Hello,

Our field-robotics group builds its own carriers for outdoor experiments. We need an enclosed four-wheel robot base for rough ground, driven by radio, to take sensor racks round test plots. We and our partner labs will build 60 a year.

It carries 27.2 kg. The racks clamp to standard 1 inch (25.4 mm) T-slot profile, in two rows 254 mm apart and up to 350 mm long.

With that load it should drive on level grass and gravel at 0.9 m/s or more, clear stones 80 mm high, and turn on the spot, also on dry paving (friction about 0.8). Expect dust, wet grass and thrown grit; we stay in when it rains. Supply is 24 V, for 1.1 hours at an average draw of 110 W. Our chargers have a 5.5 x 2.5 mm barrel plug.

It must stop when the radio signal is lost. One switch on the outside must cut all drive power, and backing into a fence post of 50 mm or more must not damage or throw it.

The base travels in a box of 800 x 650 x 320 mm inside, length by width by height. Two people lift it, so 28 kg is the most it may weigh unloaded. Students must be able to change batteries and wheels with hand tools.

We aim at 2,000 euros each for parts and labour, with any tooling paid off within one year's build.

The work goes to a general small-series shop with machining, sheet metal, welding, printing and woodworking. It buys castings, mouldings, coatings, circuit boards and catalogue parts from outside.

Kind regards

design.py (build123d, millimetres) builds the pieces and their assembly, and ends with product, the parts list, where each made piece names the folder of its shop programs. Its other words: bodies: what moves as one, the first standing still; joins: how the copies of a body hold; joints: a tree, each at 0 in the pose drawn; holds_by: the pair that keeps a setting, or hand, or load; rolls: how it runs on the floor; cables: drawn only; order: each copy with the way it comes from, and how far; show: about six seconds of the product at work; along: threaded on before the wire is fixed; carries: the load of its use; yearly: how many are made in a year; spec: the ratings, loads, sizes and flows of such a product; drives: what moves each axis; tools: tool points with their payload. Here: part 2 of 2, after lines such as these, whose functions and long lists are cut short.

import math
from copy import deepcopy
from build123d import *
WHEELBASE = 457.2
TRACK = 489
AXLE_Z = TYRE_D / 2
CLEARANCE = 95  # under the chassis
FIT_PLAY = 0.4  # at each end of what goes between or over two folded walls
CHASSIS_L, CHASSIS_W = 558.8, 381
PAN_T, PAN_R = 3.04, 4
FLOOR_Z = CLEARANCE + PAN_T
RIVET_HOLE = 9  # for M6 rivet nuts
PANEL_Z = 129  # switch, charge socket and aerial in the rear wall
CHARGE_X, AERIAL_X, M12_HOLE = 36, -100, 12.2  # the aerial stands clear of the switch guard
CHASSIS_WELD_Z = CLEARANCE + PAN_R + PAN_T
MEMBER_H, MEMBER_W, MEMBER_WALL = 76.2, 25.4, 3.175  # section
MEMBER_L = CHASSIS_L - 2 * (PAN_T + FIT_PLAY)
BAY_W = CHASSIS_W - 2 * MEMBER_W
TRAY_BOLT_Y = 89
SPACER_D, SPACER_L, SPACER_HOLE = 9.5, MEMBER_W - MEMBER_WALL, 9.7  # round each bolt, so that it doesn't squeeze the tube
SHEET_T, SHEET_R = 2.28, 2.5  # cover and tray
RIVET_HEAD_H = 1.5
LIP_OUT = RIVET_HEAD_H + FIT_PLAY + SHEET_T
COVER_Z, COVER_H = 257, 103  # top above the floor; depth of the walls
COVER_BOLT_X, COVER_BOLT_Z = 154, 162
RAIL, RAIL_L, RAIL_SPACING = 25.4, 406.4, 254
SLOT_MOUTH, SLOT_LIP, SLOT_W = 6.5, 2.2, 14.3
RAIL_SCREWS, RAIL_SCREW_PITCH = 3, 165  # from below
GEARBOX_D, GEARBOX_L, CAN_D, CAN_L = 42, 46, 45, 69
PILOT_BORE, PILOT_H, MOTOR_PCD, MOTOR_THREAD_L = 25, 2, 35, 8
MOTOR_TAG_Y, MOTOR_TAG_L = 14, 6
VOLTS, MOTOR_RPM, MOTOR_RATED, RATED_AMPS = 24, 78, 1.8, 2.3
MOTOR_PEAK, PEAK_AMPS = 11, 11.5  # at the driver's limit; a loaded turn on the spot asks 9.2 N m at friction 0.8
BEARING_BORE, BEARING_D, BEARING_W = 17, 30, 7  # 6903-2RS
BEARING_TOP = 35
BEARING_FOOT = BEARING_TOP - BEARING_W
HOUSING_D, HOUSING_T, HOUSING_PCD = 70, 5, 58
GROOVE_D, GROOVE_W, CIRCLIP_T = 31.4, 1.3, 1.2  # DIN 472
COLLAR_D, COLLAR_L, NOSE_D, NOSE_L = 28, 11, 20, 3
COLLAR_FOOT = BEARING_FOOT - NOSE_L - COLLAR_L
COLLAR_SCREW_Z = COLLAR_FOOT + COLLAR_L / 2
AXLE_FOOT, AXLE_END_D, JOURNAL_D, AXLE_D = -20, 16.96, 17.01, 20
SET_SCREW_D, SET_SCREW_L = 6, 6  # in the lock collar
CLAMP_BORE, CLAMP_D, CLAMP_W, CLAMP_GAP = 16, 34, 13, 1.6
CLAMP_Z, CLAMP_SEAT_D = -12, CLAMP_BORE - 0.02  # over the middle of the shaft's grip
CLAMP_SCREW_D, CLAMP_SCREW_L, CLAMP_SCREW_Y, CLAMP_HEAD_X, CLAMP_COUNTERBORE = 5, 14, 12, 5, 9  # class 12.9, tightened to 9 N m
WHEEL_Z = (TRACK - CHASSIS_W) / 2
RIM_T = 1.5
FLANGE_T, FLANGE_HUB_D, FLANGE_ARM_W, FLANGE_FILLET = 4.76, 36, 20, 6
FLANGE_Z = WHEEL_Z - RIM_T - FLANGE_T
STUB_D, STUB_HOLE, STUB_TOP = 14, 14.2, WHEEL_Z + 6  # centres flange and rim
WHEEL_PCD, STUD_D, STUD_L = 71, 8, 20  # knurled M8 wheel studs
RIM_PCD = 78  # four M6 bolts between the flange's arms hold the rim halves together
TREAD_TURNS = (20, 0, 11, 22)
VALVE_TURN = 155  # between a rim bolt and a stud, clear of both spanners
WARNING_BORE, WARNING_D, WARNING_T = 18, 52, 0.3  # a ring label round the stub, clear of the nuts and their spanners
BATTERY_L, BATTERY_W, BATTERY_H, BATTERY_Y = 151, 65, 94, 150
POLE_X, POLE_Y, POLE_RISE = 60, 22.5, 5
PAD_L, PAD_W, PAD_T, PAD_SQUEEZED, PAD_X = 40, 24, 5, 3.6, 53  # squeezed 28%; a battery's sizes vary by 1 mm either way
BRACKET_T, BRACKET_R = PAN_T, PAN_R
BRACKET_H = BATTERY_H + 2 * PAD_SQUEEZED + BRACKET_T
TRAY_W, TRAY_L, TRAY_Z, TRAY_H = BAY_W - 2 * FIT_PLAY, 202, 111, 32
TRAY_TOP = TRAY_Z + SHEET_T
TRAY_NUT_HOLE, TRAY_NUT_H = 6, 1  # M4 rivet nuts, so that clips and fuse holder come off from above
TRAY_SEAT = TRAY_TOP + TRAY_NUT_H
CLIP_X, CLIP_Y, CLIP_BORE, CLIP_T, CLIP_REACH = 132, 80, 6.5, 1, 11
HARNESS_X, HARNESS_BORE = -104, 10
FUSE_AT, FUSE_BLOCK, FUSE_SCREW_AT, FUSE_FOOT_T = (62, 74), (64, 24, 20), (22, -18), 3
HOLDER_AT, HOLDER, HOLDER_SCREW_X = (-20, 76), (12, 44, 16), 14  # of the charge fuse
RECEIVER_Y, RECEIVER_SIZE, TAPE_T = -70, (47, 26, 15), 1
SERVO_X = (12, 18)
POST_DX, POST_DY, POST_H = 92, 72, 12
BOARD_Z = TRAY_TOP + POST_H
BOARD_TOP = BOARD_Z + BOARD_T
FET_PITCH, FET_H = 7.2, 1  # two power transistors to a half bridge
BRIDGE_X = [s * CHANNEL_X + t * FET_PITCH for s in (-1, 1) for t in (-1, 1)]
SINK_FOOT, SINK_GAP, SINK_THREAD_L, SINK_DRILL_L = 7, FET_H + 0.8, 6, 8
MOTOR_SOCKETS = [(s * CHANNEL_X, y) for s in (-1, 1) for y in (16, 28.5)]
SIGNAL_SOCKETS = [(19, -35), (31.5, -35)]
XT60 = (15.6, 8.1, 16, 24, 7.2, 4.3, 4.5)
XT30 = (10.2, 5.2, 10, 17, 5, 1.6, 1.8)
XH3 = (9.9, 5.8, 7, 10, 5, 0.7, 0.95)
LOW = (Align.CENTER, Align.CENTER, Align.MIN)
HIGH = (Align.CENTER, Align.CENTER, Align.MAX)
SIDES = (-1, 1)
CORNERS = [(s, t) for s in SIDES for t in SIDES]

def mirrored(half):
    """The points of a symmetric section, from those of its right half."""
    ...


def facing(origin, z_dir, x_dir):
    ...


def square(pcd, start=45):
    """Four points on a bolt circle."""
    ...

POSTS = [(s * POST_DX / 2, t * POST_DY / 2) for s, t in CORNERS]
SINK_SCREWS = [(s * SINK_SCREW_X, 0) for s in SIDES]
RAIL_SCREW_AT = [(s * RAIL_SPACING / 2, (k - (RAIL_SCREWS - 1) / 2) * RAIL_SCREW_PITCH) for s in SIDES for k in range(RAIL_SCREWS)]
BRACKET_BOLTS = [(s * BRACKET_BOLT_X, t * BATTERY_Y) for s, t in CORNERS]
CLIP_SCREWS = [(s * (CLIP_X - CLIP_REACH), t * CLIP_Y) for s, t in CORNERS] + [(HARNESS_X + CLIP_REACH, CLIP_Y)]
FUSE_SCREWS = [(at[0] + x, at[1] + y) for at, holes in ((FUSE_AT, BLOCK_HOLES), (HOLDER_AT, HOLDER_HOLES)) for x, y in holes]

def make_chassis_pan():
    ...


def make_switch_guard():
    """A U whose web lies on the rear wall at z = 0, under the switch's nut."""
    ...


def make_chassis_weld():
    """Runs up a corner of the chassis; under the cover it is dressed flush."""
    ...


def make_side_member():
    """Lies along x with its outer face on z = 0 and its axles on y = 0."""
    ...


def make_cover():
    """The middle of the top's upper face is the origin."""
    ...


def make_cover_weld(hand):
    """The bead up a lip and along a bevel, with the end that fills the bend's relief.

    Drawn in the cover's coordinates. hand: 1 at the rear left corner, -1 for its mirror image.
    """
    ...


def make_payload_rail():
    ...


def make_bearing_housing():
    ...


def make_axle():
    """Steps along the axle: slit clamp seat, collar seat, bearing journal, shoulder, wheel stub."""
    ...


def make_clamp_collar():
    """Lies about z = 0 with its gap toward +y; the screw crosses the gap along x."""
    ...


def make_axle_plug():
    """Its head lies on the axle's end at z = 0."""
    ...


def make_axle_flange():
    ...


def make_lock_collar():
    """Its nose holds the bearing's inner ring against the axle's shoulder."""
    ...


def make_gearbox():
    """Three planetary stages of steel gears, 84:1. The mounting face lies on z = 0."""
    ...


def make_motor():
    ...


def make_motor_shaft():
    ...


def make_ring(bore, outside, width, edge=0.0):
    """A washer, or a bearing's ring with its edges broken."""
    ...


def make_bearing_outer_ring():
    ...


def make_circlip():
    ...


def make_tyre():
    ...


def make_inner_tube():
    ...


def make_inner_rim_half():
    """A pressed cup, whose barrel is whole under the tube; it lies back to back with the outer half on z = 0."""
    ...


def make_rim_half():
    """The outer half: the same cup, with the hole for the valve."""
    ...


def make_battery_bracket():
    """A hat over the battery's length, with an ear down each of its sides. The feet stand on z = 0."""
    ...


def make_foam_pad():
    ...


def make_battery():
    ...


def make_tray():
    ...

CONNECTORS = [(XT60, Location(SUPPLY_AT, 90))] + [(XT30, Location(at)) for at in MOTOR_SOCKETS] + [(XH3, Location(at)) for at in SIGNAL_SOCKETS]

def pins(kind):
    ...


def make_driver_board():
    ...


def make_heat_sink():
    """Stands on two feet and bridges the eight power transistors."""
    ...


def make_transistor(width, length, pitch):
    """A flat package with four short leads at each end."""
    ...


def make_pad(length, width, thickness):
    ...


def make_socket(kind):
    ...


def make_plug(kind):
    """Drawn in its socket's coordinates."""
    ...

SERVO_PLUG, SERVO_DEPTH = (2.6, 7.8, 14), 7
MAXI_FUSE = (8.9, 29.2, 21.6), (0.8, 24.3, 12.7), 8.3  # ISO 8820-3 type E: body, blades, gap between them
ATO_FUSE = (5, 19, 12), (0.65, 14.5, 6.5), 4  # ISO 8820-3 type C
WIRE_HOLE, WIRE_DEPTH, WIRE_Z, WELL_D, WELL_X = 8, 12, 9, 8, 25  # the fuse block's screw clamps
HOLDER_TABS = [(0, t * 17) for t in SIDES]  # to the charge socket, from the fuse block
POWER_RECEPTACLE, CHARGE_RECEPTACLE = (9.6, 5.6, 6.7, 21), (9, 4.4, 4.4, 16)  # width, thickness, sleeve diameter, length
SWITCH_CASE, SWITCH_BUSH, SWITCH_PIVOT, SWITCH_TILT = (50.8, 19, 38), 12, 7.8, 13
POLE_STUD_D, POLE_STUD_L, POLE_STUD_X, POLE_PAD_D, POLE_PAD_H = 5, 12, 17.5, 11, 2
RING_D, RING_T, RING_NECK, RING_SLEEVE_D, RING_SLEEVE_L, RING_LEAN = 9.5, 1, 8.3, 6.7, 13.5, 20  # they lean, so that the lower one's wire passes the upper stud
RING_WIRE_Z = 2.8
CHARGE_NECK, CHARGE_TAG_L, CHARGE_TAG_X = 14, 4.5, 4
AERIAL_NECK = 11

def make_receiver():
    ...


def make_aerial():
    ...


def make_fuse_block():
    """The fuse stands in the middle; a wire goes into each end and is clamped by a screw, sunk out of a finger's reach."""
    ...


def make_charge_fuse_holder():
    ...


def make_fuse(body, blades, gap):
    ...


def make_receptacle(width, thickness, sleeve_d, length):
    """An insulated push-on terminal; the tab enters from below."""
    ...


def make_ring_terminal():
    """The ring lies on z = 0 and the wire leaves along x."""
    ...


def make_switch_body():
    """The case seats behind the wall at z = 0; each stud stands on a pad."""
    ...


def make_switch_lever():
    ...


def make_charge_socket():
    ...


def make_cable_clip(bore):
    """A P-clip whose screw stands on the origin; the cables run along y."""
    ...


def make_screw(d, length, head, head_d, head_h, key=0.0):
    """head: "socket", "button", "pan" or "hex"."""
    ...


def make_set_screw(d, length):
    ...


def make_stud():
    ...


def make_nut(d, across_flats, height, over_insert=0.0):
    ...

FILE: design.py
def make_rivet_nut(d, hole, head_d, head_h, length, neck_l):
    with BuildPart() as nut:
        Cylinder(head_d / 2, head_h, align=LOW)
        Cylinder(hole / 2 - 0.02, length, align=HIGH)
        Hole(d / 2)
        with Locations((0, 0, -neck_l)):
            Cylinder(0.6 * d, length, align=LOW, mode=Mode.SUBTRACT)  # the neck folds to a collar behind the sheet; left straight
    return nut.part


def make_slot_nut():
    """Its shoulders bear under the slot's lips at z = 0."""
    with BuildPart() as nut:
        with BuildSketch(Plane.XZ):
            Polygon(*mirrored([(3.5, -5), (5.3, -3.2), (5.3, 0), (2.95, 0), (2.95, 0.9)]), align=None)
        extrude(amount=8.5, both=True)
        Hole(3)
    return nut.part


# ---------------------------------------------------------------- places
X, Y, Z = (1, 0, 0), (0, 1, 0), (0, 0, 1)
FLIP = Rot(180, 0, 0)
WASHER_T = 1.6
WHEELS = ("front right", "rear right", "front left", "rear left")
DRIVES = [facing((s * CHASSIS_W / 2, t * WHEELBASE / 2, AXLE_Z), (s, 0, 0), Z) for s, t in CORNERS]  # z outward, x up
MOTORS = [drive * Pos(0, 0, -MEMBER_W) for drive in DRIVES]
QUARTER = Rot(0, 0, 90)  # shaft and axle stand with their flats to the side, so that the clamp screw points up
CLAMPS = [drive * Pos(0, 0, CLAMP_Z) for drive in DRIVES]
HUBS = [drive * Pos(0, 0, WHEEL_Z) for drive in DRIVES]
TYRES = [Pos(s * TRACK / 2, t * WHEELBASE / 2, AXLE_Z) * Rot(turn, 0, 0) * Rot(0, -90, 0) for (s, t), turn in zip(CORNERS, TREAD_TURNS)]
END_BOLTS = [facing((s * COVER_BOLT_X, t * CHASSIS_L / 2, COVER_BOLT_Z), (0, t, 0), X) for s, t in CORNERS]
SIDE_BOLTS = [facing((s * CHASSIS_W / 2, t * TRAY_BOLT_Y, AXLE_Z), (s, 0, 0), Y) for s, t in CORNERS]
CHASSIS_WELDS = [facing((s * CHASSIS_W / 2, t * (MEMBER_L + FIT_PLAY) / 2, CHASSIS_WELD_Z), (s, 0, 0), Z) for s, t in CORNERS]
BATTERY_Z = FLOOR_Z + PAD_SQUEEZED
BOARD = Pos(0, 0, BOARD_TOP)
SWITCH = facing((0, CHASSIS_L / 2 - PAN_T, PANEL_Z), Y, Z)
CHARGE = facing((CHARGE_X, CHASSIS_L / 2, PANEL_Z), Y, (-1, 0, 0))
AERIAL = facing((AERIAL_X, CHASSIS_L / 2, PANEL_Z), Y, X)
FUSE_SEAT, HOLDER_TOP = Pos(*FUSE_AT, TRAY_SEAT), Pos(*HOLDER_AT, TRAY_SEAT + HOLDER[2])
RECEIVER = Pos(0, RECEIVER_Y, TRAY_TOP + TAPE_T)
SERVO_PLUGS = [RECEIVER * Pos(x, 0, RECEIVER_SIZE[2] - SERVO_DEPTH) for x in SERVO_X]
# Front battery minus and plus, rear battery minus and plus
RECEPTACLES = [facing((POLE_X + 2, t * BATTERY_Y + pole * POLE_Y, BATTERY_Z + BATTERY_H + POLE_RISE), X, Y) for t in SIDES for pole in SIDES]
CHARGE_RECEPTACLES = [HOLDER_TOP * Pos(x, y) for x, y in HOLDER_TABS]
RINGS = [SWITCH * Pos(s * POLE_STUD_X, 0, -SWITCH_CASE[2] - POLE_PAD_H) * FLIP * Rot(0, 0, RING_LEAN) for s in SIDES]  # switch in and out

if __name__ == "__main__":
    side_member, rail, lock_nut = make_side_member(), make_payload_rail(), make_nut(6, 10, 5.2, 7)
    gearbox, motor, motor_shaft = make_gearbox(), make_motor(), make_motor_shaft()
    housing, axle, axle_flange, collar = make_bearing_housing(), make_axle(), make_axle_flange(), make_lock_collar()
    outer_ring, inner_ring, circlip = make_bearing_outer_ring(), make_ring(BEARING_BORE, 21.2, BEARING_W, 0.3), make_circlip()
    tyre, inner_tube, rim_half, inner_rim_half = make_tyre(), make_inner_tube(), make_rim_half(), make_inner_rim_half()
    battery, bracket, foam_pad = make_battery(), make_battery_bracket(), make_foam_pad()
    transistor = make_transistor(5.1, 5.9, 1.27)
    receptacle, charge_receptacle, cable_clip = make_receptacle(*POWER_RECEPTACLE), make_receptacle(*CHARGE_RECEPTACLE), make_cable_clip(CLIP_BORE)
    ring_terminal, terminal_nut = make_ring_terminal(), make_nut(POLE_STUD_D, 8, 4.7, 6.2)
    motor_socket, motor_plug, signal_socket, signal_plug = make_socket(XT30), make_plug(XT30), make_socket(XH3), make_plug(XH3)
    servo_plug, post, spacer = make_pad(*SERVO_PLUG), make_nut(3, 5.5, POST_H), make_ring(6.4, SPACER_D, SPACER_L)
    rivet_nut, tray_nut = make_rivet_nut(6, RIVET_HOLE, 13, RIVET_HEAD_H, 16.5, 10), make_rivet_nut(4, TRAY_NUT_HOLE, 9, TRAY_NUT_H, 10, 5.5)
    slot_nut, washer = make_slot_nut(), make_ring(7.1, 15.9, WASHER_T)
    cover_bolt, tray_bolt, bracket_bolt, rim_bolt = (make_screw(6, length, "hex", 10, 4) for length in (25, 40, 16, 12))
    rail_screw, wheel_stud = make_screw(6, 10, "button", 10.5, 3.3, 4), make_stud()
    motor_screw, housing_screw = make_screw(4, 10, "button", 7.6, 2.2, 2.5), make_screw(6, 40, "socket", 10, 6, 5)
    board_screw, tray_screw = make_screw(3, 6, "pan", 5.6, 2.4, 2.6), make_screw(4, 16, "pan", 8, 3.1, 3.6)
    set_screw, axle_plug = make_set_screw(SET_SCREW_D, SET_SCREW_L), make_axle_plug()
    clamp_collar, clamp_screw = make_clamp_collar(), make_screw(CLAMP_SCREW_D, CLAMP_SCREW_L, "socket", 8.5, 5, 4)
    chassis_weld, cover_weld, mirrored_weld = make_chassis_weld(), make_cover_weld(1), make_cover_weld(-1)
    wheel_nut, panel_nut = make_nut(8, 13, 6.8, 9.2), make_nut(12, 14, 4.3)
    wheel_warning = make_ring(WARNING_BORE, WARNING_D, WARNING_T)

    assembly = Compound(children=[
        Pos(0, 0, CLEARANCE) * make_chassis_pan(),  # Chassis pan-1
        *[facing((s * CHASSIS_W / 2, 0, AXLE_Z), (s, 0, 0), (0, s, 0)) * side_member for s in SIDES],  # Side member
        *[at * chassis_weld for at in CHASSIS_WELDS],  # Chassis weld
        facing((0, CHASSIS_L / 2, PANEL_Z), Y, Z) * make_switch_guard(),  # Switch guard-1
        *[at * rivet_nut for at in END_BOLTS],  # Rivet nut
        Pos(0, 0, COVER_Z) * make_cover(),  # Cover-1
        *[Pos(0, 0, COVER_Z) * Rot(0, 0, turn) * cover_weld for turn in (180, 0)],  # Cover weld
        *[Pos(0, 0, COVER_Z) * Rot(0, 0, turn) * mirrored_weld for turn in (180, 0)],  # Mirrored cover weld
        *[at * Pos(0, 0, LIP_OUT) * washer for at in END_BOLTS],  # Washer
        *[at * Pos(0, 0, LIP_OUT + WASHER_T) * cover_bolt for at in END_BOLTS],  # Cover bolt
        *[Pos(s * RAIL_SPACING / 2, 0, COVER_Z + RAIL / 2) * Rot(90, 0, 0) * rail for s in SIDES],  # Payload rail
        *[Pos(x, y, COVER_Z + SLOT_LIP) * FLIP * slot_nut for x, y in RAIL_SCREW_AT],  # Slot nut
        *[Pos(x, y, COVER_Z - SHEET_T) * FLIP * rail_screw for x, y in RAIL_SCREW_AT],  # Rail screw
        *[at * gearbox for at in MOTORS],  # Gearbox
        *[at * motor for at in MOTORS],  # Motor
        *[at * QUARTER * motor_shaft for at in MOTORS],  # Motor shaft
        *[at * Pos(x, y, MEMBER_WALL) * motor_screw for at in MOTORS for x, y in square(MOTOR_PCD)],  # Motor screw
        *[at * housing for at in DRIVES],  # Bearing housing
        *[at * Pos(0, 0, BEARING_FOOT) * outer_ring for at in DRIVES],  # Bearing outer ring
        *[at * Pos(0, 0, BEARING_FOOT) * inner_ring for at in DRIVES],  # Bearing inner ring
        *[at * Pos(0, 0, BEARING_FOOT - CIRCLIP_T) * circlip for at in DRIVES],  # Circlip
        *[at * Pos(x, y, HOUSING_T) * housing_screw for at in DRIVES for x, y in square(HOUSING_PCD)],  # Housing screw
        *[at * Pos(x, y) * spacer for at in MOTORS for x, y in square(HOUSING_PCD)],  # Spacer
        *[at * Pos(x, y) * FLIP * lock_nut for at in MOTORS for x, y in square(HOUSING_PCD)],  # Lock nut
        *[at * QUARTER * axle for at in DRIVES],  # Axle
        *[at * Pos(0, 0, FLANGE_Z) * axle_flange for at in DRIVES],  # Axle flange
        *[at * Pos(0, 0, STUB_TOP) * axle_plug for at in DRIVES],  # Axle plug
        *[at * clamp_collar for at in CLAMPS],  # Clamp collar
        *[at * Pos(CLAMP_HEAD_X, CLAMP_SCREW_Y) * Rot(0, 90, 0) * clamp_screw for at in CLAMPS],  # Clamp screw
        *[at * Pos(0, 0, COLLAR_FOOT) * collar for at in DRIVES],  # Lock collar
        *[at * Pos(-AXLE_END_D / 2 - SET_SCREW_L, 0, COLLAR_SCREW_Z) * Rot(0, -90, 0) * set_screw for at in DRIVES],  # Collar set screw
        *[at * rim_half for at in HUBS],  # Rim half
        *[at * FLIP * inner_rim_half for at in HUBS],  # Inner rim half
        *[at * Pos(x, y, -RIM_T) * FLIP * rim_bolt for at in HUBS for x, y in square(RIM_PCD)],  # Rim bolt
        *[at * Pos(x, y, RIM_T) * lock_nut for at in HUBS for x, y in square(RIM_PCD)],  # Rim nut
        *[at * Pos(0, 0, RIM_T) * wheel_warning for at in HUBS],  # Wheel warning
        *[at * tyre for at in TYRES],  # Tyre
        *[at * Rot(0, 0, VALVE_TURN) * inner_tube for at in HUBS],  # Inner tube
        *[at * Pos(x, y, FLANGE_Z) * wheel_stud for at in DRIVES for x, y in square(WHEEL_PCD, 0)],  # Wheel stud
        *[at * Pos(x, y, RIM_T) * wheel_nut for at in HUBS for x, y in square(WHEEL_PCD, 0)],  # Wheel nut
        *[Pos(0, t * BATTERY_Y, BATTERY_Z) * battery for t in SIDES],  # Battery
        *[Pos(0, t * BATTERY_Y, FLOOR_Z) * bracket for t in SIDES],  # Battery bracket
        *[Pos(s * PAD_X, t * BATTERY_Y, FLOOR_Z) * Rot(0, 0, 90) * foam_pad for t, s in CORNERS],  # Foam pad
        *[Pos(s * PAD_X, t * BATTERY_Y, FLOOR_Z + BRACKET_H - BRACKET_T - PAD_T) * foam_pad for t, s in CORNERS],  # Foam pad
        *[Pos(x, y, CLEARANCE) * FLIP * bracket_bolt for x, y in BRACKET_BOLTS],  # Bracket bolt
        *[Pos(x, y, FLOOR_Z + BRACKET_T) * lock_nut for x, y in BRACKET_BOLTS],  # Lock nut
        *[at * Pos(0, 0, -MEMBER_W) * spacer for at in SIDE_BOLTS],  # Spacer
        Pos(0, 0, TRAY_Z) * make_tray(),  # Electronics tray-1
        *[at * washer for at in SIDE_BOLTS],  # Washer
        *[at * Pos(0, 0, WASHER_T) * tray_bolt for at in SIDE_BOLTS],  # Tray bolt
        *[at * Pos(0, 0, -MEMBER_W - FIT_PLAY - SHEET_T) * FLIP * lock_nut for at in SIDE_BOLTS],  # Lock nut
        *[Pos(x, y, TRAY_TOP) * post for x, y in POSTS],  # Standoff
        Pos(0, 0, BOARD_Z) * make_driver_board(),  # Driver board-1
        *[Pos(x, y, TRAY_Z) * FLIP * board_screw for x, y in POSTS],  # Board screw
        *[BOARD * Pos(x, y) * board_screw for x, y in POSTS],  # Board screw
        *[Pos(x, y, BOARD_Z) * FLIP * board_screw for x, y in SINK_SCREWS],  # Board screw
        *[BOARD * Pos(x - FET_PITCH / 2, 0) * transistor for x in BRIDGE_X],  # High-side transistor
        *[BOARD * Pos(x + FET_PITCH / 2, 0) * transistor for x in BRIDGE_X],  # Low-side transistor
        BOARD * Pos(0, 0, SINK_GAP - 1) * make_pad(59, 8, 1),  # Thermal pad-1
        BOARD * make_heat_sink(),  # Heat sink-1
        BOARD * CONNECTORS[0][1] * make_socket(XT60),  # Supply socket-1
        BOARD * CONNECTORS[0][1] * make_plug(XT60),  # Supply plug-1
        *[BOARD * Pos(*at) * motor_socket for at in MOTOR_SOCKETS],  # Motor socket
        *[BOARD * Pos(*at) * motor_plug for at in MOTOR_SOCKETS],  # Motor plug
        *[BOARD * Pos(*at) * signal_socket for at in SIGNAL_SOCKETS],  # Signal socket
        *[BOARD * Pos(*at) * signal_plug for at in SIGNAL_SOCKETS],  # Signal plug
        RECEIVER * Pos(0, 0, -TAPE_T) * make_pad(44, 24, TAPE_T),  # Mounting tape-1
        RECEIVER * make_receiver(),  # Receiver-1
        *[at * servo_plug for at in SERVO_PLUGS],  # Servo plug
        AERIAL * make_aerial(),  # Aerial-1
        FUSE_SEAT * make_fuse_block(),  # Fuse block-1
        FUSE_SEAT * Pos(0, 0, FUSE_BLOCK[2]) * Rot(0, 0, 90) * make_fuse(*MAXI_FUSE),  # Main fuse-1
        Pos(*HOLDER_AT, TRAY_SEAT) * make_charge_fuse_holder(),  # Charge fuse holder-1
        HOLDER_TOP * make_fuse(*ATO_FUSE),  # Charge fuse-1
        *[Pos(x, y, TRAY_SEAT) * Rot(0, 0, 0 if x > 0 else 180) * cable_clip for x, y in CLIP_SCREWS[:4]],  # Cable clip
        Pos(*CLIP_SCREWS[4], TRAY_SEAT) * Rot(0, 0, 180) * make_cable_clip(HARNESS_BORE),  # Harness clip-1
        *[Pos(x, y, TRAY_SEAT + 2 * CLIP_T) * tray_screw for x, y in CLIP_SCREWS],  # Tray screw
        *[Pos(x, y, TRAY_SEAT + FUSE_FOOT_T) * tray_screw for x, y in FUSE_SCREWS],  # Tray screw
        *[Pos(x, y, TRAY_TOP) * tray_nut for x, y in CLIP_SCREWS + FUSE_SCREWS],  # Tray nut
        SWITCH * make_switch_body(),  # Main switch-1
        SWITCH * make_switch_lever(),  # Switch lever-1
        SWITCH * Pos(0, 0, 2 * PAN_T) * make_nut(SWITCH_BUSH, 16, 2.5),  # Switch nut-1
        CHARGE * make_charge_socket(),  # Charge socket-1
        *[at * Pos(0, 0, -PAN_T) * FLIP * panel_nut for at in (CHARGE, AERIAL)],  # Panel nut
        *[at * receptacle for at in RECEPTACLES],  # Push-on terminal
        *[at * charge_receptacle for at in CHARGE_RECEPTACLES],  # Charge terminal
        *[at * ring_terminal for at in RINGS],  # Ring terminal
        *[at * Pos(0, 0, RING_T) * terminal_nut for at in RINGS],  # Terminal nut
    ])


# ---------------------------------------------------------------- wiring
DOWN, FORE, IN = (0, 0, -1), (0, -1, 0), (-1, 0, 0)
RED, BLACK = "red plastic", "black plastic"
BATTERY_WIRE = 4.3  # 6 mm2, thin wall


def point(place, x=0.0, y=0.0, z=0.0):
    return tuple((place * Pos(x, y, z)).position)


def lead(d, finish, *way):
    return {"d": d, "finish": finish, "through": [["frame", list(at), list(toward)] for at, toward in way]}


def motor_leads(corner, socket):
    """Two wires from a motor's plug, through its clip and past the battery, to its tags. The two sides are wired opposite ways."""
    s, t = corner
    clip_z, lane = TRAY_SEAT + CLIP_T + CLIP_BORE / 2, WHEELBASE / 2 - 40
    tags = BAY_W / 2 - GEARBOX_L - CAN_L - MOTOR_TAG_L
    for k, finish in zip(SIDES, (RED, BLACK)):
        tag_y, z = t * WHEELBASE / 2 + k * s * MOTOR_TAG_Y, AXLE_Z + 2 * k
        turn, over = (abs(tag_y) - lane) / 2, -k * s
        yield lead(2.8, finish,
                   (point(BOARD, socket[0] + k * XT30[4] / 2, socket[1], XT30[3]), Z),
                   ((s * 50, 20 + 12 * t, 172 + 1.8 * over), (s, 0, 0)),
                   ((s * (CLIP_X - 12), t * 25, 140 + 2.5 * over), (s * 0.5, t * 0.7, -0.5)),
                   ((s * (CLIP_X + 1.45 * over), t * (CLIP_Y - 12), clip_z), (0, t, 0)),
                   ((s * (CLIP_X + 1.45 * over), t * (CLIP_Y + 12), clip_z), (0, t, 0)),
                   ((s * (CLIP_X + 1.45 * over), t * (lane - 30), z), (0, t, 0)),
                   ((s * (CLIP_X - 30), t * lane, z), (-s, 0, 0)),
                   ((s * (tags - 3), t * lane, z), (-s, 0, 0)),
                   ((s * (tags - 3 - turn), t * (lane + turn), AXLE_Z + k), (0, t, 0)),
                   ((s * tags, tag_y, AXLE_Z), (s, 0, 0)))


def harness(across, up):
    """The way of one of the five leads to the rear wall: through their clip and round the rear battery, which lifts out past them."""
    z = TRAY_SEAT + CLIP_T + HARNESS_BORE / 2 + up
    return [((-70, 44 + 1.3 * across, 158 + 1.8 * up), (-0.8, 0, -0.6)),
            ((HARNESS_X + across, CLIP_Y - 10, z), Y), ((HARNESS_X + across, CLIP_Y + 10, z), Y),
            ((HARNESS_X - 9 + 1.3 * across, 168, 150 + 1.4 * up), (0, 1, 0.35)), ((-85, 199 - 1.3 * across, 166 + 1.3 * up), X)]


FRONT_MINUS, FRONT_PLUS, REAR_MINUS, REAR_PLUS = (point(at, z=POWER_RECEPTACLE[3]) for at in RECEPTACLES)
FUSE_FEED, FUSE_MAIN, FUSE_CHARGE = (point(FUSE_SEAT, s * (FUSE_BLOCK[0] / 2 - WIRE_DEPTH), y, WIRE_Z) for s, y in ((1, 0), (-1, -1.3), (-1, 2.2)))
HOLDER_OUT, HOLDER_IN = (point(at, z=CHARGE_RECEPTACLE[3]) for at in CHARGE_RECEPTACLES)
SWITCH_IN, SWITCH_OUT = ((point(at, RING_NECK + RING_SLEEVE_L, 0, RING_WIRE_Z), tuple(-Plane(at).x_dir)) for at in RINGS)
SUPPLY_MINUS, SUPPLY_PLUS = (point(BOARD * CONNECTORS[0][1], x, 0, XT60[3]) for x in pins(XT60))
CHARGE_PLUS, CHARGE_MINUS = (point(CHARGE, x, 0, -CHARGE_NECK - CHARGE_TAG_L) for x in (0, CHARGE_TAG_X))

# Supply rails
#   24 V: two 12 V 9 Ah batteries in series, 50 A fuse, main switch, XT60 plug on the driver; 6 mm2 wire; 9.2 A at rated torque,
#         38 A in a loaded turn on the spot and 46 A at most, for the few seconds that the driver allows.
#         That lies within the lasting rating of push-on terminals (50 A), fuse block (80 A), fuse, switch (50 A each) and ring terminals (48 A),
#         and within the plug's peak rating (60 A).
#         The main switch is a DC circuit breaker: it cuts all four drives at any current, trips on an overload before the slow fuse, and is reset from outside.
#         The minus returns by its own wire, and the chassis carries no current.
#   24 V charge: socket, 5 A fuse, outlet of the fuse block, on the battery side of the main switch; 0.75 mm2 wire; 1.5 A.
#   12 V: step-down regulator on the driver, 0.5 A, for its gate drivers.
#   5 V: step-down regulator on the driver, 1 A, for its controller and, through the two signal leads, the receiver.
# Loads
#   Front right and rear right motor: channel 1, an XT30 plug and two 1.5 mm2 wires each; 2.3 A rated, 11.5 A at peak torque, 13 A stalled.
#   Front left and rear left motor: channel 2, likewise.
#   The driver reads each motor's current on a shunt of its own, holds it to 11.5 A, and cuts it back to the rated current before the winding overheats.
#   It also cuts back when its thermistor is hot, and stops the motors when the batteries fall to 21 V.
#   Receiver: throttle and steering, as 3.3 V pulses, to the driver's two buffered inputs by three-wire leads; its aerial by a coaxial lead.
#   There are no brakes, encoders or fans. With the stick centred or the signal lost, the driver shorts the motors.
CABLES = [
    lead(BATTERY_WIRE, BLACK, (FRONT_MINUS, X), ((110, -146, 210), Y), ((60, -50, 205), (-0.6, 0.8, 0)), ((0, SUPPLY_MINUS[1], 168), DOWN), (SUPPLY_MINUS, DOWN)),
    lead(BATTERY_WIRE, "yellow plastic", (FRONT_PLUS, X), ((108, -98, 194), Y), ((108, 0, 190), Y), ((108, 98, 194), Y), (REAR_MINUS, IN)),
    lead(BATTERY_WIRE, RED, (REAR_PLUS, X), ((120, 136, 200), FORE), ((120, 84, 152), (0, -0.3, -0.95)), ((98, *FUSE_FEED[1:]), IN), (FUSE_FEED, IN)),
    lead(BATTERY_WIRE, RED, (FUSE_MAIN, IN), ((26, *FUSE_MAIN[1:]), IN), ((-5, 54, 144), (-0.6, -0.4, 0.7)), ((-42, 47, 165), IN), *harness(2.2, -1.4),
         ((-42, 208, 162), (0.75, 0.65, 0)), ((-17, 231, 152), (0.5, 0.3, -0.8)), SWITCH_IN),
    lead(BATTERY_WIRE, RED, (SUPPLY_PLUS, Z), ((-20, 39, 180), (-0.9, 0.4, 0)), *harness(-2.2, -1.4), ((-57, 214, 173), (0.65, 0.5, 0.55)), ((-29, 230, 185), (0.95, 0.3, 0)), SWITCH_OUT),
    lead(2.2, RED, (FUSE_CHARGE, IN), ((26, *FUSE_CHARGE[1:]), IN), ((4, 86, 145), (-0.2, 0.3, 0.9)), ((-8, 92, 164), IN), (HOLDER_IN, DOWN)),
    lead(2.2, RED, (HOLDER_OUT, Z), ((-42, 53, 173), IN), *harness(2.6, 2.3), ((0, 198, 172), X), ((CHARGE_PLUS[0], 230, 170), Y), ((CHARGE_PLUS[0], 248, 145), DOWN), (CHARGE_PLUS, Y)),
    lead(2.2, BLACK, ((-3.2, *SUPPLY_MINUS[1:]), Z), ((-20, 35, 186), (-0.8, 0.6, 0)), *harness(0, 3.3), ((0, 202, 174), X), ((CHARGE_MINUS[0], 230, 170), Y), ((CHARGE_MINUS[0], 248, 145), DOWN), (CHARGE_MINUS, Y)),
    *[wire for corner, socket in zip(CORNERS, MOTOR_SOCKETS) for wire in motor_leads(corner, socket)],
    *[lead(2.5, "orange plastic", (point(BOARD, *at, XH3[3]), Z), (((at[0] + x) / 2, (at[1] + RECEIVER_Y) / 2, 162), FORE), (point(plug, z=SERVO_PLUG[2]), DOWN))
      for at, x, plug in zip(SIGNAL_SOCKETS, SERVO_X, SERVO_PLUGS)],
    lead(1.8, "grey plastic", (point(RECEIVER, -RECEIVER_SIZE[0] / 2, 0, 8), IN), ((-85, -25, 120), (-0.5, 0.9, 0)), *harness(-2.6, 2.3)[1:4],
         ((-108, 235, 168), Y), ((AERIAL_X, 258, 138), DOWN), (point(AERIAL, z=-AERIAL_NECK), Y)),
]


# ---------------------------------------------------------------- product
def copies(piece, count, first=1):
    return [f"{piece}-{first + k}" for k in range(count)]


def share(piece, each, k):
    """The copies of a piece that belong to drive k."""
    return copies(piece, each, k * each + 1)


def put(names, way, travel):
    return {"put": [names] if isinstance(names, str) else names, "from": list(way), "travel": travel}


def thread(d, pitch, start, end, male=False):
    return {"male": male, "d": d, "pitch": pitch, "from": list(start), "to": list(end)}


def made(folder, material, finish, **more):
    return {"folder": folder, "material": material, "finish": finish, **more}


def bought(name, material, finish, grams, **more):
    return {"bought": name, "material": material, "finish": finish, "grams": grams, **more}


def drive_steps(k):
    """The gear motor goes in from inside; axle, bearing and housing follow from outside as one cartridge.

    The axle is turned until its D slides onto the shaft. The clamp's gap lies over the axle's slit; its screw is only started on the bench,
    and is tightened through the key hole once the housing is bolted down. Motor, clamp and set screws go in with thread locker.
    """
    n, out, back = k + 1, (CORNERS[k][0], 0, 0), (-CORNERS[k][0], 0, 0)
    return [
        {"put": [f"Gearbox-{n}", f"Motor-{n}", f"Motor shaft-{n}"], "path": [[25 * back[0], 0, 0], [0, 0, 80]]},
        put(share("Motor screw", 4, k), out, 40),
        {"group": f"housing {n}", "steps": [{"put": [f"Bearing housing-{n}"]}, put([f"Bearing outer ring-{n}", f"Bearing inner ring-{n}"], back, 35), put(f"Circlip-{n}", back, 30)]},
        {"group": f"cartridge {n}", "steps": [
            {"put": [f"Axle-{n}"]}, put(f"Axle flange-{n}", out, 20), put(share("Wheel stud", 4, k), back, 25),  # welded, plated and painted before the studs go in
            put(f"@housing {n}", back, 65), put(f"Lock collar-{n}", back, 55), put(f"Collar set screw-{n}", DOWN, 35),
            put(f"Clamp collar-{n}", back, 20), put(f"Clamp screw-{n}", Z, 25), put(f"Axle plug-{n}", out, 15)]},
        put(f"@cartridge {n}", out, 30),
        put(share("Housing screw", 4, k), out, 70),
        *[{"put": share(piece, 4, k), "path": [[150 * back[0], 0, 0], [0, 0, 90]]} for piece in ("Spacer", "Lock nut")],
    ]


def wheel_steps(k):
    """A wheel is bolted together and inflated on the bench; it goes on and comes off the studs as a whole."""
    n, out, back = k + 1, (CORNERS[k][0], 0, 0), (-CORNERS[k][0], 0, 0)
    return [
        {"group": f"wheel {n}", "steps": [{"put": [f"Tyre-{n}", f"Inner tube-{n}"]}, put(f"Rim half-{n}", out, 50), put(f"Inner rim half-{n}", back, 50),
                                          put(share("Rim bolt", 4, k), back, 50), put(share("Rim nut", 4, k), out, 45),
                                          put(f"Wheel warning-{n}", out, 45)]},
        put(f"@wheel {n}", out, 70),
        put(share("Wheel nut", 4, k), out, 45),
    ]


def both_ends(piece):
    return [put([f"{piece}-{k + 1}" for k, (_, t) in enumerate(CORNERS) if t == end], (0, end, 0), 30) for end in SIDES]


def both_sides(piece, each):
    return [put(share(piece, each, k), (s, 0, 0), 10) for k, s in enumerate(SIDES)]


SOCKETS = ["Supply socket-1", *copies("Motor socket", 4), *copies("Signal socket", 2)]
TRANSISTORS = copies("High-side transistor", 4) + copies("Low-side transistor", 4)
TRAY_NUTS = len(CLIP_SCREWS + FUSE_SCREWS)

ORDER = [
    {"put": ["Chassis pan-1"]},
    put(copies("Side member", 2), Z, 90), *both_sides("Chassis weld", 2),
    put("Switch guard-1", Y, 20),
    *both_ends("Rivet nut"),
    put("Charge socket-1", Y, 25), put("Panel nut-1", FORE, 20),
    put("Aerial-1", Y, 20), put("Panel nut-2", FORE, 15),
    *[step for k in range(4) for step in drive_steps(k)],
    {"put": ["Main switch-1", "Switch lever-1"], "path": [[0, -12.5, 0], [0, -18, 4], [0, 0, 80]]},
    {"put": ["Switch nut-1"], "path": [[0, 6.5, 0], [0, 20, -4.5], [0, 20, 0]]},
    put(copies("Ring terminal", 2), FORE, 20), put(copies("Terminal nut", 2), FORE, 20),
    {"group": "driver", "steps": [
        {"put": ["Driver board-1"]},
        put(TRANSISTORS + SOCKETS, Z, 20),
        put("Thermal pad-1", Z, 20), put("Heat sink-1", Z, 25), put(copies("Board screw", 2, 9), DOWN, 15)]},
    {"group": "tray", "steps": [
        {"put": ["Electronics tray-1"]}, put(copies("Tray nut", TRAY_NUTS), Z, 15),
        put(copies("Standoff", 4), Z, 20), put(copies("Board screw", 4), DOWN, 15),
        put("@driver", Z, 30), put(copies("Board screw", 4, 5), Z, 25),
        put("Mounting tape-1", Z, 20), put("Receiver-1", Z, 30),
        put(["Fuse block-1", "Charge fuse holder-1", "Harness clip-1", *copies("Cable clip", 4)], Z, 30), put(copies("Tray screw", TRAY_NUTS), Z, 30)]},  # screws with thread locker
    *[put(copies("Spacer", 2, 17 + 2 * k), (-s, 0, 0), 30) for k, s in enumerate(SIDES)],
    put("@tray", Z, 90),
    *[step for k, s in enumerate(SIDES) for step in (
        put(copies("Washer", 2, 5 + 2 * k), (s, 0, 0), 15), put(share("Tray bolt", 2, k), (s, 0, 0), 45), put(copies("Lock nut", 2, 21 + 2 * k), (-s, 0, 0), 15))],
    put(copies("Foam pad", 4), Z, 90),
    *[step for k in range(2) for step in (
        {"group": f"battery {k + 1}", "steps": [{"put": [f"Battery bracket-{k + 1}"]}, put(copies("Foam pad", 2, 5 + 2 * k), DOWN, 110), put(f"Battery-{k + 1}", DOWN, 110)]},
        put(f"@battery {k + 1}", Z, 120))],
    put(copies("Bracket bolt", 4), DOWN, 25), put(copies("Lock nut", 4, 17), Z, 90),
    put(["Supply plug-1", *copies("Motor plug", 4), *copies("Signal plug", 2), *copies("Servo plug", 2)], Z, 30),
    put(copies("Push-on terminal", 4), X, 15), put(copies("Charge terminal", 2), Z, 20),
    put(["Main fuse-1", "Charge fuse-1"], Z, 30),
    *[step for k in range(4) for step in wheel_steps(k)],
    {"group": "cover", "steps": [
        {"put": ["Cover-1"]}, *both_sides("Cover weld", 1), *both_sides("Mirrored cover weld", 1),
        *[{"group": f"rail {k + 1}", "steps": [{"put": [f"Payload rail-{k + 1}"]}, *[put(nut, Y, RAIL_L) for nut in share("Slot nut", RAIL_SCREWS, k)]]} for k in range(2)],
        put("@rail 1", Z, 20), put("@rail 2", Z, 20), put(copies("Rail screw", 2 * RAIL_SCREWS), DOWN, 20)]},
    put("@cover", Z, 130),
    *both_ends("Washer"),
    *both_ends("Cover bolt"),
]

TURNING = (("Axle", 1), ("Motor shaft", 1), ("Axle flange", 1), ("Clamp collar", 1), ("Clamp screw", 1), ("Axle plug", 1), ("Bearing inner ring", 1), ("Lock collar", 1),
           ("Collar set screw", 1), ("Rim half", 1), ("Inner rim half", 1), ("Rim bolt", 4), ("Rim nut", 4), ("Tyre", 1), ("Inner tube", 1), ("Wheel stud", 4), ("Wheel nut", 4),
           ("Wheel warning", 1))
GEAR_MOTOR = f"planetary gear motor 42 mm, 84:1, {VOLTS} V, {MOTOR_RPM} rpm, {MOTOR_RATED} N m, {RATED_AMPS} A, steel gears for 15 N m momentary"
BALL_BEARING = "sealed ball bearing 6903-2RS, 17 x 30 x 7"
FILLER = "TIG filler rod ER5356, laid as a bead"
LUG_TYRE = "pneumatic lug tyre 4.10/3.50-4 with inner tube, 262 x 82, 135 kg"
TOGGLE = "toggle switch and magnetic circuit breaker, one pole, M12 bush, M5 studs, 50 A 80 V DC, breaks 3 kA"
SPLIT_RIM = "pressed steel split rim, 4 inch, four stud holes on 71 and four bolt holes on 78"
POWER_FET = "N-channel power transistor CSD18532NQ5B, 60 V 100 A, SON 5 x 6"
SHEET, BARE = "aluminium 5052-H32", "brushed aluminium"
PAYLOAD_KG = 27.2

product = {
    "name": "Four-wheel enclosed all-terrain robot base",
    "yearly": 60,
    "pieces": {
        "Chassis pan": made("chassis_pan", SHEET, BARE),
        "Side member": made("side_member", "aluminium 6061-T6", BARE),
        "Cover": made("cover", SHEET, BARE),
        "Switch guard": made("switch_guard", SHEET, BARE),
        "Payload rail": made("payload_rail", "aluminium 6063-T6", "anodised aluminium"),
        "Bearing housing": made("bearing_housing", "aluminium 6061-T6", "aluminium"),
        "Axle": made("axle", "structural steel S355", "zinc steel"),
        "Axle flange": made("axle_flange", "mild steel S235", "black paint"),
        "Lock collar": made("lock_collar", "free-cutting steel 11SMnPb30", "zinc steel",
                            threads=[thread(SET_SCREW_D, 1, (-COLLAR_D / 2, 0, COLLAR_L / 2), (-BEARING_BORE / 2, 0, COLLAR_L / 2))]),
        "Battery bracket": made("battery_bracket", SHEET, BARE),
        "Foam pad": made("foam_pad", "foam", "black foam"),
        "Electronics tray": made("electronics_tray", SHEET, BARE),
        "Driver board": made("driver_board", "FR4", "red"),
        "Heat sink": made("heat_sink", "aluminium 6061-T6", "aluminium"),
        "Gearbox": bought(GEAR_MOTOR, "steel and zinc", "steel", 260, threads=[thread(4, 0.7, (x, y, 0), (x, y, -MOTOR_THREAD_L)) for x, y in square(MOTOR_PCD)]),
        "Motor": bought(GEAR_MOTOR, "zinc steel", "grey zinc steel", 305),
        "Motor shaft": bought(GEAR_MOTOR, "steel C45", "steel", 12),
        "Bearing outer ring": bought(BALL_BEARING, "bearing steel 100Cr6", "steel", 12),
        "Bearing inner ring": bought(BALL_BEARING, "bearing steel 100Cr6", "steel", 6),
        "Circlip": bought("bore circlip DIN 472 30 x 1.2, groove 31.4 x 1.3", "spring steel", "blackened spring steel", 1.9),
        "Clamp collar": bought("one-piece clamp collar 16 x 34 x 13, slit, for an M5 screw", "steel C45", "zinc steel", 64,
                               threads=[thread(CLAMP_SCREW_D, 0.8, (-CLAMP_GAP / 2, CLAMP_SCREW_Y, 0), (-math.sqrt((CLAMP_D / 2) ** 2 - CLAMP_SCREW_Y**2), CLAMP_SCREW_Y, 0))]),
        "Clamp screw": {"bought": "ISO4762 M5x14", "finish": "blackened steel"},  # class 12.9, sold with the collar
        "Axle plug": bought("ribbed push-in plug for a 9 mm bore", "LDPE", "black plastic", 0.3),
        "Chassis weld": bought(FILLER, "aluminium", "aluminium", 0.4),
        "Cover weld": bought(FILLER, "aluminium", "aluminium", 1.1),
        "Mirrored cover weld": bought(FILLER, "aluminium", "aluminium", 1.1),
        "Tyre": bought(LUG_TYRE, "rubber", "black rubber", 1000),
        "Inner tube": bought(LUG_TYRE, "butyl rubber", "black rubber", 170),
        "Rim half": bought(f"{SPLIT_RIM}: outer half, with valve hole", "steel DC01", "black paint", 230),
        "Inner rim half": bought(f"{SPLIT_RIM}: inner half, plain", "steel DC01", "black paint", 230),
        "Wheel warning": bought("self-adhesive ring label 18 x 52, printed: DANGER, let the tyre down before undoing the M6 bolts", "PVC", "yellow plastic", 0.8),
        "Battery": bought("sealed lead-acid battery 12 V 9 Ah, 151 x 65 x 94, 6.35 mm tabs", "ABS and lead", "dark grey plastic", 2700),
        "High-side transistor": bought(POWER_FET, "epoxy and copper", "black plastic", 0.1),
        "Low-side transistor": bought(POWER_FET, "epoxy and copper", "black plastic", 0.1),
        "Thermal pad": bought("self-adhesive thermal gap pad 1 mm, 3 W/mK", "soft acrylic rubber", "blue rubber", 1.5),
        "Supply socket": bought("XT60 board socket, keyed, 30 A, 60 A peak", "PA6 and brass", "yellow plastic", 3.5),
        "Supply plug": bought("XT60 cable plug, keyed, 30 A, 60 A peak", "PA6 and brass", "yellow plastic", 3.5),
        "Motor socket": bought("XT30 board socket, keyed, 15 A, 30 A peak", "PA6 and brass", "yellow plastic", 1),
        "Motor plug": bought("XT30 cable plug, keyed, 15 A, 30 A peak", "PA6 and brass", "yellow plastic", 1),
        "Signal socket": bought("JST XH board socket, 3 poles, keyed", "PA6 and brass", "white plastic", 0.3),
        "Signal plug": bought("JST XH cable plug, 3 poles, keyed", "PA6 and brass", "white plastic", 0.3),
        "Servo plug": bought("servo lead plug, 3 poles", "PA6 and brass", "black plastic", 0.4),
        "Receiver": bought("radio-control receiver 2.4 GHz, 6 channels, 5 V 50 mA, fail-safe", "ABS", "black plastic", 15),
        "Mounting tape": bought("double-sided foam tape 1 mm", "foam", "grey foam", 0.5),
        "Aerial": bought("low dome aerial 2.4 GHz, 19 x 10, bulkhead mount M12 x 1", "brass and ABS", "black plastic", 9, threads=[thread(12, 1, (0, 0, 0), (0, 0, -AERIAL_NECK), True)]),
        "Fuse block": bought("maxi blade fuse holder, screw clamps for 2.5 to 25 mm2, 32 V 80 A", "PA6 and brass", "black plastic", 70),
        "Main fuse": bought("maxi blade fuse 50 A 32 V", "PA6 and zinc", "red plastic", 6),
        "Charge fuse holder": bought("blade fuse holder, 6.35 mm tabs, 32 V 30 A", "PA6 and brass", "black plastic", 11),
        "Charge fuse": bought("blade fuse 5 A 32 V", "PA6 and zinc", "#c8a064 plastic", 1.4),
        "Main switch": bought(TOGGLE, "thermoset plastic and brass", "black plastic", 65, threads=[
            thread(SWITCH_BUSH, 1, (0, 0, 0.5), (0, 0, SWITCH_BUSH), True),
            *[thread(POLE_STUD_D, 0.8, *[(s * POLE_STUD_X, 0, -SWITCH_CASE[2] - POLE_PAD_H - z) for z in (0, POLE_STUD_L)], True) for s in SIDES]]),
        "Switch lever": bought(TOGGLE, "brass", "chrome", 5.5),
        "Switch nut": bought("panel nut M12 x 1, 16 across flats", "brass", "nickel", 2.2, threads=[thread(SWITCH_BUSH, 1, (0, 0, 0), (0, 0, 2.5))]),
        "Charge socket": bought("DC barrel socket, panel 5.5 x 2.5, M12, 30 V 5 A", "PA6 and brass", "black plastic", 2.6, threads=[thread(12, 1, (0, 0, 0), (0, 0, -CHARGE_NECK), True)]),
        "Panel nut": bought("panel nut M12 x 1, 14 across flats", "brass", "nickel", 2.1, threads=[thread(12, 1, (0, 0, 0), (0, 0, 4.3))]),
        "Push-on terminal": bought("insulated high-current push-on terminal 6.35 mm, with a steel helper spring, crimped, 6 mm2, 50 A", "PA6 and copper", "yellow plastic", 2.8),
        "Charge terminal": bought("insulated push-on terminal 6.35 mm, crimped, 0.5-1.5 mm2, 10 A", "PA6 and brass", "red plastic", 1),
        "Ring terminal": bought("crimp ring terminal M5, yellow, 4-6 mm2, 48 A", "copper, tinned", "yellow plastic", 1.6),
        "Cable clip": bought("nylon P-clip 6.5 mm, 10 wide, M4, black", "PA6", "black plastic", 0.7),
        "Harness clip": bought("nylon harness clip for a 10 mm bundle, M4", "PA6", "black plastic", 0.9),
        "Standoff": bought("brass board post M3 x 12, 5.5 across flats, tapped from both ends", "brass", "brass", 2.1, threads=[thread(3, 0.5, (0, 0, z), (0, 0, POST_H / 2)) for z in (0, POST_H)]),
        "Rivet nut": bought("blind rivet nut M6, flat head, sheet 3-5.5, steel", "zinc steel", "zinc steel", 4.7, threads=[thread(6, 1, (0, 0, -10), (0, 0, -16.5))]),
        "Tray nut": bought("blind rivet nut M4, flat head, sheet 0.5-3, steel", "zinc steel", "zinc steel", 1.4, threads=[thread(4, 0.7, (0, 0, -5.5), (0, 0, -10))]),
        "Slot nut": bought("T-slot nut for profile, slot 6, M6, steel", "mild steel", "zinc steel", 6.1, threads=[thread(6, 1, (0, 0, 0.9), (0, 0, -5))]),
        "Spacer": bought("round spacer 3/8 x 7/8 inch, for a 1/4 inch screw", "aluminium", "aluminium", 2.3),
        "Washer": bought("SAE flat washer 1/4 inch, 7.1 x 15.9 x 1.6", "zinc steel", "zinc steel", 2),
        "Wheel stud": bought("knurled wheel stud M8 x 20, class 10.9, head 13 x 4", "zinc steel", "zinc steel", 11, threads=[thread(STUD_D, 1.25, (0, 0, FLANGE_T), (0, 0, STUD_L), True)]),
        **{name: {"bought": standard, "finish": "zinc steel"} for name, standard in {
            "Cover bolt": "ISO4017 M6x25", "Tray bolt": "ISO4017 M6x40", "Bracket bolt": "ISO4017 M6x16", "Lock nut": "ISO7040 M6",
            "Rail screw": "ISO7380 M6x10", "Motor screw": "ISO7380 M4x10", "Housing screw": "ISO4762 M6x40",
            "Terminal nut": "ISO7040 M5", "Collar set screw": "ISO4026 M6x6", "Wheel nut": "ISO7040 M8", "Rim bolt": "ISO4017 M6x12", "Rim nut": "ISO7040 M6",
            "Board screw": "ISO7045 M3x6", "Tray screw": "ISO7045 M4x16"}.items()},
    },
    "bodies": {
        "frame": ["Chassis pan-1"],
        **{f"{wheel} wheel": [name for piece, each in TURNING for name in share(piece, each, k)] for k, wheel in enumerate(WHEELS)},
        "switch lever": ["Switch lever-1"],
    },
    "joins": [
        *[[member, "Chassis pan-1", "weld"] for member in copies("Side member", 2)],  # TIG, stitched along the floor clear of the axle seats, and run up the end walls
        ["Switch guard-1", "Chassis pan-1", "weld"],  # TIG, along the outside of its two bends
        *[[bead, "Chassis pan-1", "weld"] for bead in copies("Chassis weld", 4)],
        *[[bead, "Cover-1", "weld"] for bead in copies("Cover weld", 2) + copies("Mirrored cover weld", 2)],
        *[[nut, "Chassis pan-1", "crimp"] for nut in copies("Rivet nut", 4)],  # set with a rivet tool
        *[[nut, "Electronics tray-1", "crimp"] for nut in copies("Tray nut", TRAY_NUTS)],  # likewise
        *[join for k in range(4) for join in (
            [f"Axle flange-{k + 1}", f"Axle-{k + 1}", "weld"],  # TIG fillet on the inboard side
            *[[stud, f"Axle flange-{k + 1}", "press"] for stud in share("Wheel stud", 4, k)],
            [f"Bearing outer ring-{k + 1}", f"Bearing housing-{k + 1}", "press"],
            [f"Bearing inner ring-{k + 1}", f"Axle-{k + 1}", "press"],
            [f"Circlip-{k + 1}", f"Bearing housing-{k + 1}", "snap"],
            [f"Axle plug-{k + 1}", f"Axle-{k + 1}", "press"],
            [f"Wheel warning-{k + 1}", f"Rim half-{k + 1}", "glue"],  # self-adhesive
            [f"Clamp collar-{k + 1}", f"Axle-{k + 1}", "clamp"],
            [f"Axle-{k + 1}", f"Motor shaft-{k + 1}", "clamp"],
            *[[f"{rubber}-{k + 1}", f"{half}-{k + 1}", "press"] for rubber in ("Tyre", "Inner tube") for half in ("Rim half", "Inner rim half")])],  # held on the rim by air pressure
        *[[pad, "Chassis pan-1", "glue"] for pad in copies("Foam pad", 4)],  # self-adhesive
        *[[pad, f"Battery bracket-{k + 1}", "glue"] for k in range(2) for pad in copies("Foam pad", 2, 5 + 2 * k)],
        ["Thermal pad-1", "Heat sink-1", "glue"], ["Mounting tape-1", "Electronics tray-1", "glue"], ["Receiver-1", "Mounting tape-1", "glue"],  # self-adhesive
        *[[part, "Driver board-1", "solder"] for part in SOCKETS + TRANSISTORS],
        *[[socket.replace("socket", "plug"), socket, "press"] for socket in SOCKETS],  # held by sprung contacts and pulled off by hand
        *[[plug, "Receiver-1", "press"] for plug in copies("Servo plug", 2)],  # likewise
        ["Main fuse-1", "Fuse block-1", "press"],  # likewise
        *[[part, "Charge fuse holder-1", "press"] for part in ("Charge fuse-1", *copies("Charge terminal", 2))],  # likewise
        *[[terminal, f"Battery-{k + 1}", "press"] for k in range(2) for terminal in share("Push-on terminal", 2, k)],  # likewise
    ],
    "joints": [
        *[{"name": wheel, "type": "hinge", "on": "frame", "moves": f"{wheel} wheel", "at": point(drive, z=BEARING_TOP - BEARING_W / 2), "axis": X} for wheel, drive in zip(WHEELS, DRIVES)],
        {"name": "main switch", "type": "hinge", "on": "frame", "moves": "switch lever", "at": point(SWITCH, z=SWITCH_PIVOT), "axis": X, "range": [0, 2 * SWITCH_TILT],
         "holds_by": ["Switch lever-1", "Main switch-1"]},
    ],
    "drives": [{"joint": wheel, "by": [f"Gearbox-{k + 1}", f"Motor shaft-{k + 1}"], "rated": MOTOR_RATED, "peak": MOTOR_PEAK, "speed": 6 * MOTOR_RPM, "brake": False} for k, wheel in enumerate(WHEELS)],
    "tools": [{"on": "Cover-1", "at": [0, 0, COVER_Z + RAIL], "payload_kg": PAYLOAD_KG}],
    "rolls": {"along": FORE, "wheels": [[wheel, f"Tyre-{k + 1}"] for k, wheel in enumerate(WHEELS)]},  # it also turns, by running its sides at different speeds
    "carries": [{"on": copies("Payload rail", 2), "newtons": round(9.81 * PAYLOAD_KG)}],
    "cables": CABLES,
    "order": ORDER,
    "show": [
        {"move": {"main switch": 2 * SWITCH_TILT}, "seconds": 0.5},
        {"move": {"roll": 900}, "seconds": 2.5},
        {"move": {"roll": -450}, "seconds": 2.5},
        {"move": {"roll": 0}, "seconds": 1},
    ],
    "spec": {"size": [711, 572, 279], "grams": 25000, "volts": VOLTS, "watts": 110, "run_hours": 1.1,
             "loads": [{"joint": wheel, "newton_metres": MOTOR_PEAK} for wheel in WHEELS]},
}
